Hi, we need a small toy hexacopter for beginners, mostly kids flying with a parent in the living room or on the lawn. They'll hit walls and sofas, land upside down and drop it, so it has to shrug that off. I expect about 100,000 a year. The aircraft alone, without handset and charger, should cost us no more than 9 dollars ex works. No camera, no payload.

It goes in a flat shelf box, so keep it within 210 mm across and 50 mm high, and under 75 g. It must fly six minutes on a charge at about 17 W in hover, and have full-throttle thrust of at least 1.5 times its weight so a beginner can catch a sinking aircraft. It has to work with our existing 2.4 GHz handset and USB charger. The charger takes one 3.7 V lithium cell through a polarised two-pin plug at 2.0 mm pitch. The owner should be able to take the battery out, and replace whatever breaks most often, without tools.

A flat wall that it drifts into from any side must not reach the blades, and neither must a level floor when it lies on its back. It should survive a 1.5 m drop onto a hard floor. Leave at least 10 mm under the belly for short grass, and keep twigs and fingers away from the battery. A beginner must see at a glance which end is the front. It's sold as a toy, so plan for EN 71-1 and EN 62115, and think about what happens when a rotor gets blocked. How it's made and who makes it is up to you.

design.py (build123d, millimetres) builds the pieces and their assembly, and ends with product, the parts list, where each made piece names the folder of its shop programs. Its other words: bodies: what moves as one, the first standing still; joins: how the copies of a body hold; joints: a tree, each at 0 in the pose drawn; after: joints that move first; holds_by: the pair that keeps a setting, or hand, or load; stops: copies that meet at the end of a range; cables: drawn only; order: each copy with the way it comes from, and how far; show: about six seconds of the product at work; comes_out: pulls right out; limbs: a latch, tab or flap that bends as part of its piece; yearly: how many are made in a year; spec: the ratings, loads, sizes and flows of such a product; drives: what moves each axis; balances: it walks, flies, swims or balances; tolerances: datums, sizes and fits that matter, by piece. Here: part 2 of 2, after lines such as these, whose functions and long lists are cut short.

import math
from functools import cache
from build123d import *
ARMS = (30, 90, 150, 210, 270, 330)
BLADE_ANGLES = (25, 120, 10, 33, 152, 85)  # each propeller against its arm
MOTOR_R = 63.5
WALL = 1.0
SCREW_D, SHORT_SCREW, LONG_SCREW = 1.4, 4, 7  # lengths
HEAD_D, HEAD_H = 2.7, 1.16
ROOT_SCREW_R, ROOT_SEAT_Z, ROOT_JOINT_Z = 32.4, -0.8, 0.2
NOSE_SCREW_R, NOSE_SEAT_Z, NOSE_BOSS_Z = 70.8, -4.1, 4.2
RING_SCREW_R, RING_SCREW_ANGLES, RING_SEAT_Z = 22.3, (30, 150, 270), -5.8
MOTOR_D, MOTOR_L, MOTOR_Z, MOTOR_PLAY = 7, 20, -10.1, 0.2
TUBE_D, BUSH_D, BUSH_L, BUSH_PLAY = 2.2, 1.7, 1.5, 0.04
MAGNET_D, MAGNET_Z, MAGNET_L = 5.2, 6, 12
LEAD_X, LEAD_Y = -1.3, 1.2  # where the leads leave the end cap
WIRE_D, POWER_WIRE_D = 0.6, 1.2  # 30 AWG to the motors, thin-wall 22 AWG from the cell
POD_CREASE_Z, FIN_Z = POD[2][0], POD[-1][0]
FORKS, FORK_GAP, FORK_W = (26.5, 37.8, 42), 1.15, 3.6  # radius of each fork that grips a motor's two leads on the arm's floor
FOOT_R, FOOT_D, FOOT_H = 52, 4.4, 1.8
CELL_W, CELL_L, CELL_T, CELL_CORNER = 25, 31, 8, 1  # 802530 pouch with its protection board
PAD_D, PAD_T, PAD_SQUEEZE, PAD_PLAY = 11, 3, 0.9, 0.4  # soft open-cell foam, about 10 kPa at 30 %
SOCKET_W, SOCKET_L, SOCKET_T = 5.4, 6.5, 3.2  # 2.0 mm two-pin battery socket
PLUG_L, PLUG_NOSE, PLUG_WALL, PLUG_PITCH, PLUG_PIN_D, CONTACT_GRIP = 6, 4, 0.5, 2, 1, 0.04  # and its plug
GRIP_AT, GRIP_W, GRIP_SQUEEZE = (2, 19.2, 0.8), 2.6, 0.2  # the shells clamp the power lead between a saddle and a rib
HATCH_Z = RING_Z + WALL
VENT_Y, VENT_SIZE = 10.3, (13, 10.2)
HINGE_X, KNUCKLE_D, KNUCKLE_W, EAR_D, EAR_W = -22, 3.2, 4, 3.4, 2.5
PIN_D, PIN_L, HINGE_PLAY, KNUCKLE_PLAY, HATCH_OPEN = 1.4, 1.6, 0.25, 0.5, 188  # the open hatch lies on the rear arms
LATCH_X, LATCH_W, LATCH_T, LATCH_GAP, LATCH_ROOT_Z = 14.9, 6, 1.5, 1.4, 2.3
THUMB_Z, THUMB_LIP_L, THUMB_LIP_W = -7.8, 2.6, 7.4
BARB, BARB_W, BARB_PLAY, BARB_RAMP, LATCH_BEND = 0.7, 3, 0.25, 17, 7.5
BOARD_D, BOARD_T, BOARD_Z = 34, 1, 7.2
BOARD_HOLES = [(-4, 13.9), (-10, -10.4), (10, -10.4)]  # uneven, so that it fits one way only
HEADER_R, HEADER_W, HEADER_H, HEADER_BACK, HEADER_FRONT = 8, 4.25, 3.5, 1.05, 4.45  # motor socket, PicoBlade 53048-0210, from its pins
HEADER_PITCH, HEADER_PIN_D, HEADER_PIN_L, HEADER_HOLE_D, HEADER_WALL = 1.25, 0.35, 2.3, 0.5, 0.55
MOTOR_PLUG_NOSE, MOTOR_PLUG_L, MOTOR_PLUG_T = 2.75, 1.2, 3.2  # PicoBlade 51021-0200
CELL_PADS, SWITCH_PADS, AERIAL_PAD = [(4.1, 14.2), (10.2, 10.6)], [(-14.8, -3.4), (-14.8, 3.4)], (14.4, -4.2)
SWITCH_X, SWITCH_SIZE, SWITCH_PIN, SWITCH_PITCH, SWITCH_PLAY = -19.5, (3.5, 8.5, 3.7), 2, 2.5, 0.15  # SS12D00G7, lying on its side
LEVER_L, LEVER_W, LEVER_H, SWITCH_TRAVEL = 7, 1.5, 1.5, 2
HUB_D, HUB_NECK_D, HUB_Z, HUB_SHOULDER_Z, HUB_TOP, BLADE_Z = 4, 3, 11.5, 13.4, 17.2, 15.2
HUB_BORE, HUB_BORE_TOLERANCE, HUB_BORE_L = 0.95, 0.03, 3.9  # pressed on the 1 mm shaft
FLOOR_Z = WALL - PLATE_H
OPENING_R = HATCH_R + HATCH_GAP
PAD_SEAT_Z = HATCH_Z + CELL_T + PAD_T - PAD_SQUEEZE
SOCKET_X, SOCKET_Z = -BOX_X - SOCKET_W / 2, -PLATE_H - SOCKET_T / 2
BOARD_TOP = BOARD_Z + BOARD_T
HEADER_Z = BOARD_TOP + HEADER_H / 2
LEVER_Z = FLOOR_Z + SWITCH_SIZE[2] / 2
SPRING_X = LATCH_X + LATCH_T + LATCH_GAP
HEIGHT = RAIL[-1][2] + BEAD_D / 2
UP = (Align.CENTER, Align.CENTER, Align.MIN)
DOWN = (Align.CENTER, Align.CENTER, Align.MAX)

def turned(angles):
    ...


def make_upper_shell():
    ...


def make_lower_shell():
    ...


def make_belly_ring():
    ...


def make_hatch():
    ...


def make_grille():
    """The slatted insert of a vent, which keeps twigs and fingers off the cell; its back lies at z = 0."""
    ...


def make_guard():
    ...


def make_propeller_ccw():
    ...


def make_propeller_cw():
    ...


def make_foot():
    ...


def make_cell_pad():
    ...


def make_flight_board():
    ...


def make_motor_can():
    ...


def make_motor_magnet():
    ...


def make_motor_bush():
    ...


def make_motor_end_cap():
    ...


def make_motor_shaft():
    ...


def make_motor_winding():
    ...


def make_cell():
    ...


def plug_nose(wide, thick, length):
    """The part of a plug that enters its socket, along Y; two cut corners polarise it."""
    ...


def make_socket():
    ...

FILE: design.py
def make_plug():
    with BuildPart() as part:
        Box(SOCKET_W - 0.4, PLUG_L, SOCKET_T - 0.4, align=(Align.CENTER, Align.MAX, Align.CENTER))
        with Locations((0, -PLUG_L / 2, 0.2 - SOCKET_T / 2), (0, -PLUG_L / 2, SOCKET_T / 2 - 0.2)), GridLocations(0, PLUG_L / 4, 1, 3):
            Box(SOCKET_W, 0.7, 0.6, mode=Mode.SUBTRACT)  # ribbed for the fingers
        add(plug_nose(SOCKET_W - 2 * PLUG_WALL, SOCKET_T - 2 * PLUG_WALL, PLUG_NOSE))
        with GridLocations(PLUG_PITCH, 0, 2, 1), Locations((0, PLUG_NOSE / 2 + 0.5)):
            Cylinder((PLUG_PIN_D - CONTACT_GRIP) / 2, PLUG_NOSE - 1, rotation=(90, 0, 0), mode=Mode.SUBTRACT)
    return part.part


def make_motor_socket():
    """Its origin is the middle of its mouth; the plug enters along +Y."""
    with BuildPart() as part:
        Box(HEADER_W, HEADER_FRONT + HEADER_BACK, HEADER_H, align=(Align.CENTER, Align.MIN, Align.CENTER))
        add(plug_nose(HEADER_W - 2 * HEADER_WALL, HEADER_H - 2 * HEADER_WALL, MOTOR_PLUG_NOSE), mode=Mode.SUBTRACT)
        with GridLocations(HEADER_PITCH, 0, 2, 1):
            with Locations((0, MOTOR_PLUG_NOSE / 2 + 0.5)):
                Cylinder(HEADER_PIN_D / 2, MOTOR_PLUG_NOSE - 1, rotation=(90, 0, 0))
            with Locations((0, HEADER_FRONT, -HEADER_H / 2)):
                Cylinder(HEADER_PIN_D / 2, HEADER_PIN_L, align=DOWN)
    return part.part


def make_motor_plug():
    with BuildPart() as part:
        for wide, thick in ((HEADER_W - 2 * HEADER_WALL, MOTOR_PLUG_T), (HEADER_W, MOTOR_PLUG_T / 2)):  # body, and ears to pull it by
            Box(wide, MOTOR_PLUG_L, thick, align=(Align.CENTER, Align.MAX, Align.CENTER))
        add(plug_nose(HEADER_W - 2 * HEADER_WALL, HEADER_H - 2 * HEADER_WALL, MOTOR_PLUG_NOSE))
        with GridLocations(HEADER_PITCH, 0, 2, 1), Locations((0, MOTOR_PLUG_NOSE / 2 + 0.5)):
            Cylinder((HEADER_PIN_D - CONTACT_GRIP) / 2, MOTOR_PLUG_NOSE - 1, rotation=(90, 0, 0), mode=Mode.SUBTRACT)
    return part.part


def make_switch_case():
    long, wide, high = SWITCH_SIZE
    with BuildPart() as part:
        Box(long, wide, high, align=UP)
        with Locations((0, 0, LEVER_Z - FLOOR_Z)):
            Box(long - 1.4, 2 * LEVER_W + SWITCH_TRAVEL + 0.4, LEVER_H + 0.3, mode=Mode.SUBTRACT)
            Box(long, LEVER_W + SWITCH_TRAVEL, LEVER_H + 0.1, align=(Align.MAX, Align.CENTER, Align.CENTER), mode=Mode.SUBTRACT)
        with Locations((long / 2 + SWITCH_PIN / 2, 0, high / 2)), GridLocations(0, SWITCH_PITCH, 1, 3):
            Box(SWITCH_PIN, 0.6, 0.3)
    return part.part


def make_switch_lever():
    with BuildPart() as part:
        Box(SWITCH_SIZE[0] - 1.5, 2 * LEVER_W, LEVER_H + 0.2)
        Box(SWITCH_SIZE[0] / 2 + LEVER_L, LEVER_W, LEVER_H, align=(Align.MAX, Align.CENTER, Align.CENTER))
    return part.part


def make_screw(length):
    with BuildPart() as part:
        Cylinder(HEAD_D / 2, HEAD_H, align=UP)
        fillet(part.faces().sort_by(Axis.Z)[-1].edges(), 0.55)
        with BuildSketch(Plane.XZ):
            Polygon((0, 0), (0, -length), (0.15, -length), (SCREW_D / 2, 0.8 * SCREW_D - length), (SCREW_D / 2, 0), align=None)
        revolve(axis=Axis.Z)
        with Locations((0, 0, HEAD_H)), turned((0, 90)):
            Box(1.6, 0.35, 0.7, align=DOWN, mode=Mode.SUBTRACT)
    return part.part


POSE = Pos(0, 0, HEIGHT) * Rot(0, 0, 240) * Rot(180, 0, 0)
ARM = [POSE * Rot(0, 0, a) for a in ARMS]
MOTOR = [arm * Pos(MOTOR_R, 0, MOTOR_Z) for arm in ARM]
ROTOR = [arm * Pos(MOTOR_R, 0) * Rot(0, 0, a) for arm, a in zip(ARM, BLADE_ANGLES)]
HEADER = [arm * Pos(HEADER_R + HEADER_FRONT, 0, HEADER_Z) * Rot(0, 0, 90) for arm in ARM]
FROM_BELOW = Rot(180, 0, 0)


def at(*point, frame=POSE):
    return [round(v, 3) for v in (frame * Pos(*point)).position]


def way(*direction, frame=POSE):
    return [round(v, 4) for v in ((frame * Pos(*direction)).position - frame.position).normalized()]


def lead(d, colour, points, first, last, frame=POSE, ends=("airframe", "airframe")):
    """A wire through points of the aircraft's frame, with the directions in which it starts and ends, and the bodies that it joins."""
    p = [Vector(q) for q in points]
    ways = [Vector(first), *((b - q).normalized() + (q - a).normalized() for a, q, b in zip(p, p[1:], p[2:])), Vector(last)]
    bodies = [ends[0], *[ends[1]] * (len(p) - 1)]
    return {"d": d, "finish": colour + " plastic", "through": [[b, at(*q, frame=frame), way(*w, frame=frame)] for b, q, w in zip(bodies, p, ways)]}


def motor_lead(k, side):
    """From the end cap through the fin and the arm's three forks, round the root boss, and under a rib of the dome to the plug; plus on side -1."""
    colour, y, z = (("red", "blue"), ("white", "black"))[k % 2][side > 0], WIRE_D / 2, FLOOR_Z + WIRE_D / 2 + 0.05
    path = [(MOTOR_R + LEAD_X, LEAD_Y, MOTOR_Z), (60.3, LEAD_Y, -11.9), (56, 1.2, -11.3), (52.5, 0.9, -6.5), (49.3, 0.5, -1.6), (45, y, -0.4), (FORKS[2], y, z), (FORKS[1], y, z),
            (35.7, 1.2, z), (33.4, 2.7, z), (31, 2.6, z), (28.6, 0.9, z), (FORKS[0], y, z), (23.2, 0.4, 1.2), (20.6, 0.6, 5.6), (17.6, 0.6, 9.3),
            (HEADER_R + HEADER_FRONT + MOTOR_PLUG_L, HEADER_PITCH / 2, HEADER_Z)]
    return lead(WIRE_D, colour, [(x, side * y, z) for x, y, z in path], (-0.35, 0, -1), (-1, 0, 0), ARM[k])


if __name__ == "__main__":
    short_screw, long_screw = make_screw(SHORT_SCREW), make_screw(LONG_SCREW)
    can, magnet, bush, end_cap = make_motor_can(), make_motor_magnet(), make_motor_bush(), make_motor_end_cap()
    shaft, winding, foot, grille = make_motor_shaft(), make_motor_winding(), make_foot(), make_grille()
    motor_socket, motor_plug = make_motor_socket(), make_motor_plug()
    cw, ccw, bush_heights = MOTOR[0::2], MOTOR[1::2], (MAGNET_Z, MOTOR_L - BUSH_L)
    assembly = Compound(children=[
        POSE * make_lower_shell(),  # Lower shell-1
        POSE * make_upper_shell(),  # Upper shell-1
        POSE * make_belly_ring(),  # Belly ring-1
        POSE * make_hatch(),  # Battery hatch-1
        *[POSE * Pos(0, side * VENT_Y, HATCH_Z) * grille for side in (1, -1)],  # Vent grille
        *[arm * Pos(MOTOR_R, 0) * make_guard() for arm in ARM],  # Guard
        *[arm * Pos(FOOT_R, 0, FIN_Z) * foot for arm in ARM],  # Foot
        ROTOR[0] * make_propeller_cw(),  # Front propeller CW-1
        ROTOR[5] * make_propeller_ccw(),  # Front propeller CCW-1
        *[ROTOR[k] * make_propeller_cw() for k in (2, 4)],  # Propeller CW
        *[ROTOR[k] * make_propeller_ccw() for k in (1, 3)],  # Propeller CCW
        *[place * can for place in cw],  # CW motor can
        *[place * magnet for place in cw],  # CW motor magnet
        *[place * Pos(0, 0, z) * bush for z in bush_heights for place in cw],  # CW motor bush
        *[place * end_cap for place in cw],  # CW motor end cap
        *[place * shaft for place in cw],  # CW motor shaft
        *[place * winding for place in cw],  # CW motor winding
        *[place * can for place in ccw],  # CCW motor can
        *[place * magnet for place in ccw],  # CCW motor magnet
        *[place * Pos(0, 0, z) * bush for z in bush_heights for place in ccw],  # CCW motor bush
        *[place * end_cap for place in ccw],  # CCW motor end cap
        *[place * shaft for place in ccw],  # CCW motor shaft
        *[place * winding for place in ccw],  # CCW motor winding
        POSE * Pos(0, 0, BOARD_Z) * make_flight_board(),  # Flight board-1
        *[place * motor_socket for place in HEADER],  # Motor socket
        *[place * motor_plug for place in HEADER],  # Motor plug
        POSE * Pos(0, 0, HATCH_Z) * make_cell(),  # Battery-1
        POSE * Pos(0, 0, PAD_SEAT_Z - PAD_T) * make_cell_pad(),  # Cell pad-1
        POSE * Pos(SOCKET_X, 0, SOCKET_Z) * make_socket(),  # Power socket-1
        POSE * Pos(SOCKET_X, 0, SOCKET_Z) * make_plug(),  # Battery plug-1
        POSE * Pos(SWITCH_X, 0, FLOOR_Z) * make_switch_case(),  # Switch case-1
        POSE * Pos(SWITCH_X, -SWITCH_TRAVEL / 2, LEVER_Z) * make_switch_lever(),  # Switch lever-1
        *[arm * Pos(ROOT_SCREW_R, 0, ROOT_SEAT_Z) * FROM_BELOW * short_screw for arm in ARM],  # Root screw
        *[arm * Pos(NOSE_SCREW_R, 0, NOSE_SEAT_Z) * FROM_BELOW * long_screw for arm in ARM],  # Nose screw
        *[POSE * Rot(0, 0, a) * Pos(RING_SCREW_R, 0, RING_SEAT_Z) * FROM_BELOW * short_screw for a in RING_SCREW_ANGLES],  # Ring screw
        *[POSE * Pos(x, y, BOARD_TOP) * short_screw for x, y in BOARD_HOLES],  # Board screw
    ])

RED, SIX = "#ee1420 plastic", range(1, 7)
MOTOR_NAMES = {hand: f"coreless brushed DC motor 7 x 20 mm, {hand} ({leads} leads), 3.7 V 1.6 A, 50000 rpm, 1 mm shaft"
               for hand, leads in (("CW", "red and blue"), ("CCW", "white and black"))}
MOTOR_PARTS = {"can": ("steel", "nickel", 1.15), "magnet": ("neodymium", "dark grey paint", 1.45), "bush": ("sintered bronze", "bronze", 0.015),
               "end cap": ("PBT-GF30", "white plastic", 0.1), "shaft": ("stainless steel 420", "steel", 0.22), "winding": ("copper", "copper", 0.45)}
SWITCH_NAME = "miniature slide switch SS12D00G7, SPDT 6 V 0.3 A with detent"
PROPELLERS = ["Front propeller CW-1", "Propeller CCW-1", "Propeller CW-1", "Propeller CCW-2", "Propeller CW-2", "Front propeller CCW-1"]
ABOVE, BELOW = way(0, 0, 1), way(0, 0, -1)
SPIN = [-1, 1, -1, 1, -1, 1]  # about the line of thrust


def copies(name, count=6):
    return [f"{name}-{k + 1}" for k in range(count)]


def motor(k, part, later=0):
    """That part of the motor on arm k: clockwise motors stand on the odd arms, anticlockwise ones on the even."""
    return f"{'CW' if k % 2 else 'CCW'} motor {part}-{(k + 1) // 2 + later}"


def run(turns):
    return {f"rotor {k}": 360 * turns * SPIN[k - 1] for k in SIX}


NEAR_X, FAR_X = SOCKET_X + PLUG_PITCH / 2, SOCKET_X - PLUG_PITCH / 2
NEAR_GRIP, FAR_GRIP = ((GRIP_AT[0], GRIP_AT[1] + side * POWER_WIRE_D / 2, GRIP_AT[2]) for side in (-1, 1))
PIN_X = SWITCH_X + SWITCH_SIZE[0] / 2 + SWITCH_PIN / 2

product = {
    "name": "Toy hexacopter drone, 190 mm",
    "yearly": 100000,
    "pieces": {
        "Lower shell": {"folder": "lower_shell", "material": "ABS", "finish": RED},
        "Upper shell": {"folder": "upper_shell", "material": "ABS", "finish": RED},
        "Belly ring": {"folder": "belly_ring", "material": "ABS", "finish": RED},
        "Battery hatch": {"folder": "hatch", "material": "ABS", "finish": RED},
        "Vent grille": {"folder": "grille", "material": "ABS", "finish": "white plastic"},
        "Guard": {"folder": "guard", "material": "PP", "finish": RED},
        "Foot": {"folder": "foot", "material": "TPE", "finish": "black rubber"},
        "Front propeller CW": {"folder": "propeller_cw", "material": "PP", "finish": "white plastic"},
        "Front propeller CCW": {"folder": "propeller_ccw", "material": "PP", "finish": "white plastic"},
        "Propeller CW": {"folder": "propeller_cw", "material": "PP", "finish": "black plastic"},
        "Propeller CCW": {"folder": "propeller_ccw", "material": "PP", "finish": "black plastic"},
        "Flight board": {"folder": "flight_board", "material": "FR4", "finish": "green plastic"},
        "Cell pad": {"folder": "cell_pad", "material": "foam", "finish": "black foam"},
        **{f"{hand} motor {part}": {"bought": name, "material": material, "finish": finish, "grams": grams}
           for hand, name in MOTOR_NAMES.items() for part, (material, finish, grams) in MOTOR_PARTS.items()},
        "Motor socket": {"bought": "keyed 2-pin board socket PicoBlade 53048-0210, 1.25 mm pitch, right angle, 2.5 A", "material": "PA6", "finish": "white plastic", "grams": 0.07},
        "Motor plug": {"bought": "keyed 2-pin crimp plug PicoBlade 51021-0200, 1.25 mm pitch, 2.5 A", "material": "PA6", "finish": "white plastic", "grams": 0.04},
        "Battery": {"bought": "lithium polymer battery 3.7 V 0.5 Ah 25C, 31 x 25 x 8, with protection circuit and thermistor", "finish": "white plastic", "grams": 13.5},
        "Battery plug": {"bought": "polarised 2-pin battery plug, 2.0 mm pitch, 9 A, 15 A in bursts", "material": "PA6", "finish": "white plastic", "grams": 0.2},
        "Power socket": {"bought": "polarised 2-pin battery socket, 2.0 mm pitch, 9 A, 15 A in bursts", "material": "PA6", "finish": "white plastic", "grams": 0.25},
        "Switch case": {"bought": SWITCH_NAME, "finish": "nickel", "grams": 0.25},
        "Switch lever": {"bought": SWITCH_NAME, "finish": "black plastic", "grams": 0.03},
        "Root screw": {"bought": "TAPPING 1.4x4", "finish": "nickel"},
        "Nose screw": {"bought": "TAPPING 1.4x7", "finish": "nickel"},
        "Ring screw": {"bought": "TAPPING 1.4x4", "finish": "nickel"},
        "Board screw": {"bought": "TAPPING 1.4x4", "finish": "nickel"},
    },
    "bodies": {
        "airframe": ["Lower shell-1"],
        **{f"rotor {k}": [motor(k, "shaft"), motor(k, "winding"), PROPELLERS[k - 1]] for k in SIX},
        "hatch": ["Battery hatch-1", *copies("Vent grille", 2)],
        "cell": ["Battery-1"],
        "switch lever": ["Switch lever-1"],
    },
    "joins": [
        *[[motor(k, part), "Lower shell-1", "press"] for part in ("can", "end cap") for k in SIX],
        *[[motor(k, "shaft"), PROPELLERS[k - 1], "press"] for k in SIX],
        *[[f"Guard-{k}", "Upper shell-1", "snap"] for k in SIX],  # ramped barbs on slit tongues, 20 to 35 N to pull off
        *[[f"Foot-{k}", "Lower shell-1", "snap"] for k in SIX],
        *[[grille, "Battery hatch-1", "glue"] for grille in copies("Vent grille", 2)],
        ["Cell pad-1", "Lower shell-1", "glue"],
        *[[f"Motor socket-{k}", "Flight board-1", "solder"] for k in SIX],
        *[[f"Motor plug-{k}", f"Motor socket-{k}", "press"] for k in SIX],  # the plugs hold by their spring contacts, and pull out by hand
        ["Battery plug-1", "Power socket-1", "press"],
        ["Power socket-1", "Lower shell-1", "press"],  # between the two jaws of its clip, out of which it lifts on its leads
    ],
    "joints": [
        *[{"name": f"rotor {k}", "type": "hinge", "on": "airframe", "moves": f"rotor {k}", "at": at(0, 0, MOTOR_L, frame=MOTOR[k - 1]), "axis": ABOVE} for k in SIX],
        {"name": "hatch", "type": "hinge", "on": "airframe", "moves": "hatch", "at": at(HINGE_X, 0, HATCH_Z), "axis": way(0, 1, 0), "range": [0, HATCH_OPEN],
         "after": {"latch": LATCH_BEND}, "holds_by": ["Battery hatch-1", "Belly ring-1"]},  # latched when shut; open, it swings freely
        {"name": "cell", "type": "slide", "on": "airframe", "moves": "cell", "at": at(0, 0, HATCH_Z), "axis": BELOW, "range": [0, 2 * CELL_T], "comes_out": True,
         "after": {"latch": LATCH_BEND, "hatch": HATCH_OPEN}, "holds_by": "hand"},  # it is lifted out on its 30 mm leads and unplugged for charging; shut in, pad and hatch clamp it
        {"name": "switch", "type": "slide", "on": "airframe", "moves": "switch lever", "at": at(SWITCH_X, 0, LEVER_Z), "axis": way(0, 1, 0), "range": [0, SWITCH_TRAVEL],
         "holds_by": ["Switch lever-1", "Switch case-1"]},
    ],
    "limbs": [{"name": "latch", "of": "Battery hatch-1", "box": [[SPRING_X - 0.2, -LATCH_W / 2 - 0.5, THUMB_Z - 0.5], [OPENING_R + WALL, LATCH_W / 2 + 0.5, LATCH_ROOT_Z]],
               "at": at(SPRING_X + LATCH_T / 2, 0, LATCH_ROOT_Z), "axis": way(0, 1, 0), "range": [0, LATCH_BEND]}],
    "stops": [
        {"joint": "hatch", "at": 0, "between": ["Battery hatch-1", "Battery-1"]},
        {"joint": "hatch", "at": HATCH_OPEN, "between": ["Battery hatch-1", "Lower shell-1"]},
        {"joint": "cell", "at": 0, "between": ["Battery-1", "Cell pad-1"]},
        *[{"joint": "switch", "at": end, "between": ["Switch lever-1", "Switch case-1"]} for end in (0, SWITCH_TRAVEL)],
    ],
    # Direct drive, 0.7 mN m an ampere: rated at 1 A (hover, 16000 rpm), peak at 1.6 A (20500 rpm, a thrust of 1.8 times 65 g); the speed is with no load.
    "drives": [{"joint": f"rotor {k}", "by": [motor(k, "can"), motor(k, "shaft")], "rated": 0.0007, "peak": 0.0011, "speed": 300000} for k in SIX],
    "balances": True,
    # VBAT: the cell, 3.7 V, 4.5 A in hover and 9.7 A in bursts, by plug, socket and 22 AWG thin-wall XLPE leads (UL 3302, 105 C) through the cord grip to the board's pads J1.
    # The cell's own protection board cuts it off on a short, when flat or full, and when its thermistor is hot
    # +3V0: regulator U1, 3.0 V 60 mA, fed from VBAT through the slide switch (pads SW1); it feeds controller U2, gyro U3, radio U4 and six LEDs.
    # Motors 1 to 6: 1.6 A each at full throttle, from VBAT to the low-side MOSFETs Q1 to Q6 (5.7 A), by a 30 AWG pair in each arm and its plug to sockets J2 to J7.
    # Red or white is plus on every socket; so fed, the motors with red and blue leads turn clockwise and those with white and black anticlockwise.
    # Blocked rotor: each MOSFET has a 33 milliohm shunt on an analogue input, read while it conducts; the stall current (2.6 A at 3.7 V) for 0.3 s stops all motors.
    # Full throttle: 2 s at most, then the controller eases the motors back to 9 A in all, until they have hovered for 1 s.
    # Stopping: the switch takes the gate drive away, and pull-downs shut all six MOSFETs; it carries no motor current. The aerial is on TP5.
    # The firmware also stops the motors at no throttle or a lost link; firmware, handset and charger are left out
    "cables": [
        *[motor_lead(k, side) for k in range(6) for side in (1, -1)],
        # the cell's leads lie one above the other, round its corner and inside the ring's opening
        lead(POWER_WIRE_D, "red", [(NEAR_X, -PLUG_L, SOCKET_Z), (-15.2, -9.1, -3.1), (-14.4, -12.2, -2.9), (-13.2, -15.1, -2.7), (-10.5, -16.7, -2.7), (-7.4, -17, -2.7),
                                   (-1, -17.2, -2.7), (2.1, -16.8, -2.7), (5, -CELL_L / 2, -2.7)], (0, -1, 0), (1, 0.7, 0), ends=("airframe", "cell")),
        lead(POWER_WIRE_D, "black", [(FAR_X, -PLUG_L, SOCKET_Z), (-16.8, -9, -3.9), (-15.3, -11.9, -4.1), (-13.6, -14.6, -4.1), (-11, -16.5, -4.1), (-7.9, -17, -4.1),
                                     (1.9, -17.1, -4.1), (5.1, -16.8, -4.1), (8, -CELL_L / 2, -4.1)], (0, -1, 0), (1, 0.7, 0), ends=("airframe", "cell")),
        # the socket's leads run round the other corner, up through their slot and the cord grip, and in a loop to the board
        lead(POWER_WIRE_D, "red", [(NEAR_X, SOCKET_L, SOCKET_Z), (-15.1, 9.7, -3.2), (-14.2, 12.8, -2.9), (-12.7, 15.6, -2.8), (-10.1, 17.5, -2.9), (-7, 18.3, -2.8), (-3.9, 18.5, -1.8),
                                   (-1.1, 18.6, -0.2), NEAR_GRIP, (4.2, 18.4, 1.9), (5.4, 17.5, 3.9), (5.2, 16, 5.8), (*CELL_PADS[0], BOARD_Z)], (0, 1, 0), (-0.6, -0.7, 0.4)),
        lead(POWER_WIRE_D, "black", [(FAR_X, SOCKET_L, SOCKET_Z), (-16.7, 9.4, -3.9), (-15.4, 12.1, -4.2), (-14.2, 15, -4.2), (-12.1, 17.3, -4.2), (-9.4, 18.7, -3.8), (-6.4, 19.5, -3.2),
                                     (-3.7, 19.8, -1.8), (-0.9, 19.8, -0.1), FAR_GRIP, (4.7, 19.7, 1.3), (7.3, 19.1, 2.3), (9.3, 17.9, 3.8), (10.3, 15.8, 5.3), (10.5, 13.2, 6.2),
                                     (*CELL_PADS[1], BOARD_Z)], (0, 1, 0), (-0.1, -0.9, 0.4)),
        *[lead(WIRE_D, "red", [(PIN_X, y, LEVER_Z), (-16.9, y + side * 2.3, 2.5), (-16.9, side * 6.4, 3), (-16.1, side * 8.2, 4.7), (-15.1, side * 6.3, 6.3), (*pad, BOARD_Z)],
               (0, side, 1), (0, -side, 0.4)) for y, side, pad in zip((0, SWITCH_PITCH), (-1, 1), SWITCH_PADS)],
        lead(WIRE_D, "grey", [(*AERIAL_PAD, BOARD_TOP), (13.3, -2.6, 10.4), (11.3, -0.8, 11.9), (5.8, 0, 14.5), (0, 0, 15.8), (-6.4, 0, 14.5), (-11.9, 0, 11.6)], (0, 0, 1), (-1, 0, -0.6)),
    ],
    "order": [
        {"put": ["Lower shell-1"]},
        {"put": copies("Foot"), "from": BELOW, "travel": 10},
        # each motor comes with its plug; its leads are pressed into the arm's three forks
        *[{"put": [*(motor(k, part) for part in MOTOR_PARTS), motor(k, "bush", 3)], "from": ABOVE, "travel": 25} for k in SIX],
        # switch, power socket and aerial are soldered to the board on the bench, and go in with it on their leads; the socket drops through its slot
        {"put": ["Switch case-1", "Switch lever-1"], "from": ABOVE, "travel": 15},
        {"group": "board", "steps": [{"put": ["Flight board-1"]}, {"put": copies("Motor socket"), "from": ABOVE, "travel": 8}]},
        {"put": ["@board"], "from": ABOVE, "travel": 20},
        {"put": copies("Board screw", 3), "from": ABOVE, "travel": 15},
        *[{"put": [f"Motor plug-{k}"], "from": way(1, 0, 0, frame=ARM[k - 1]), "travel": 10} for k in SIX],
        {"put": ["Power socket-1"], "from": BELOW, "travel": 20},
        {"put": ["Upper shell-1"], "from": ABOVE, "travel": 30},
        {"put": copies("Root screw") + copies("Nose screw"), "from": BELOW, "travel": 25},
        {"put": ["Cell pad-1"], "from": BELOW, "travel": 25},
        {"put": ["Battery-1"], "from": BELOW, "travel": 25},
        {"put": ["Battery plug-1"], "from": way(0, -1, 0), "travel": 8},
        {"group": "hatch", "steps": [{"put": ["Battery hatch-1"]}, {"put": copies("Vent grille", 2), "from": ABOVE, "travel": 15}]},
        {"put": ["@hatch"], "from": BELOW, "travel": 25},
        {"put": ["Belly ring-1"], "from": BELOW, "travel": 20},
        {"put": copies("Ring screw", 3), "from": BELOW, "travel": 15},
        {"put": copies("Guard"), "from": ABOVE, "travel": 20},
        {"put": PROPELLERS, "from": ABOVE, "travel": 15},
    ],
    "show": [
        {"move": {"latch": LATCH_BEND}, "seconds": 0.2},
        {"move": {"hatch": HATCH_OPEN}, "seconds": 0.7},
        {"move": {"hatch": 0}, "seconds": 0.7},
        {"move": {"latch": 0}, "seconds": 0.2},
        {"move": {"switch": SWITCH_TRAVEL}, "seconds": 0.3},
        {"light": True, "seconds": 0.3},
        {"move": run(1), "seconds": 1},
        {"move": run(10), "seconds": 3.5, "steady": True},
    ],
    # the bore alone holds a propeller on its shaft, so each cavity is gauged
    "tolerances": {f"{name} {hand}": {"features": [{"at": [0, 0, HUB_Z + HUB_BORE_L / 2], "size": [-HUB_BORE_TOLERANCE, HUB_BORE_TOLERANCE]}]}
                   for name in ("Front propeller", "Propeller") for hand in ("CW", "CCW")},
    "spec": {"grams": 68.5, "volts": 3.7, "watts": 17, "run_hours": 0.1, "use": "toy"},
}
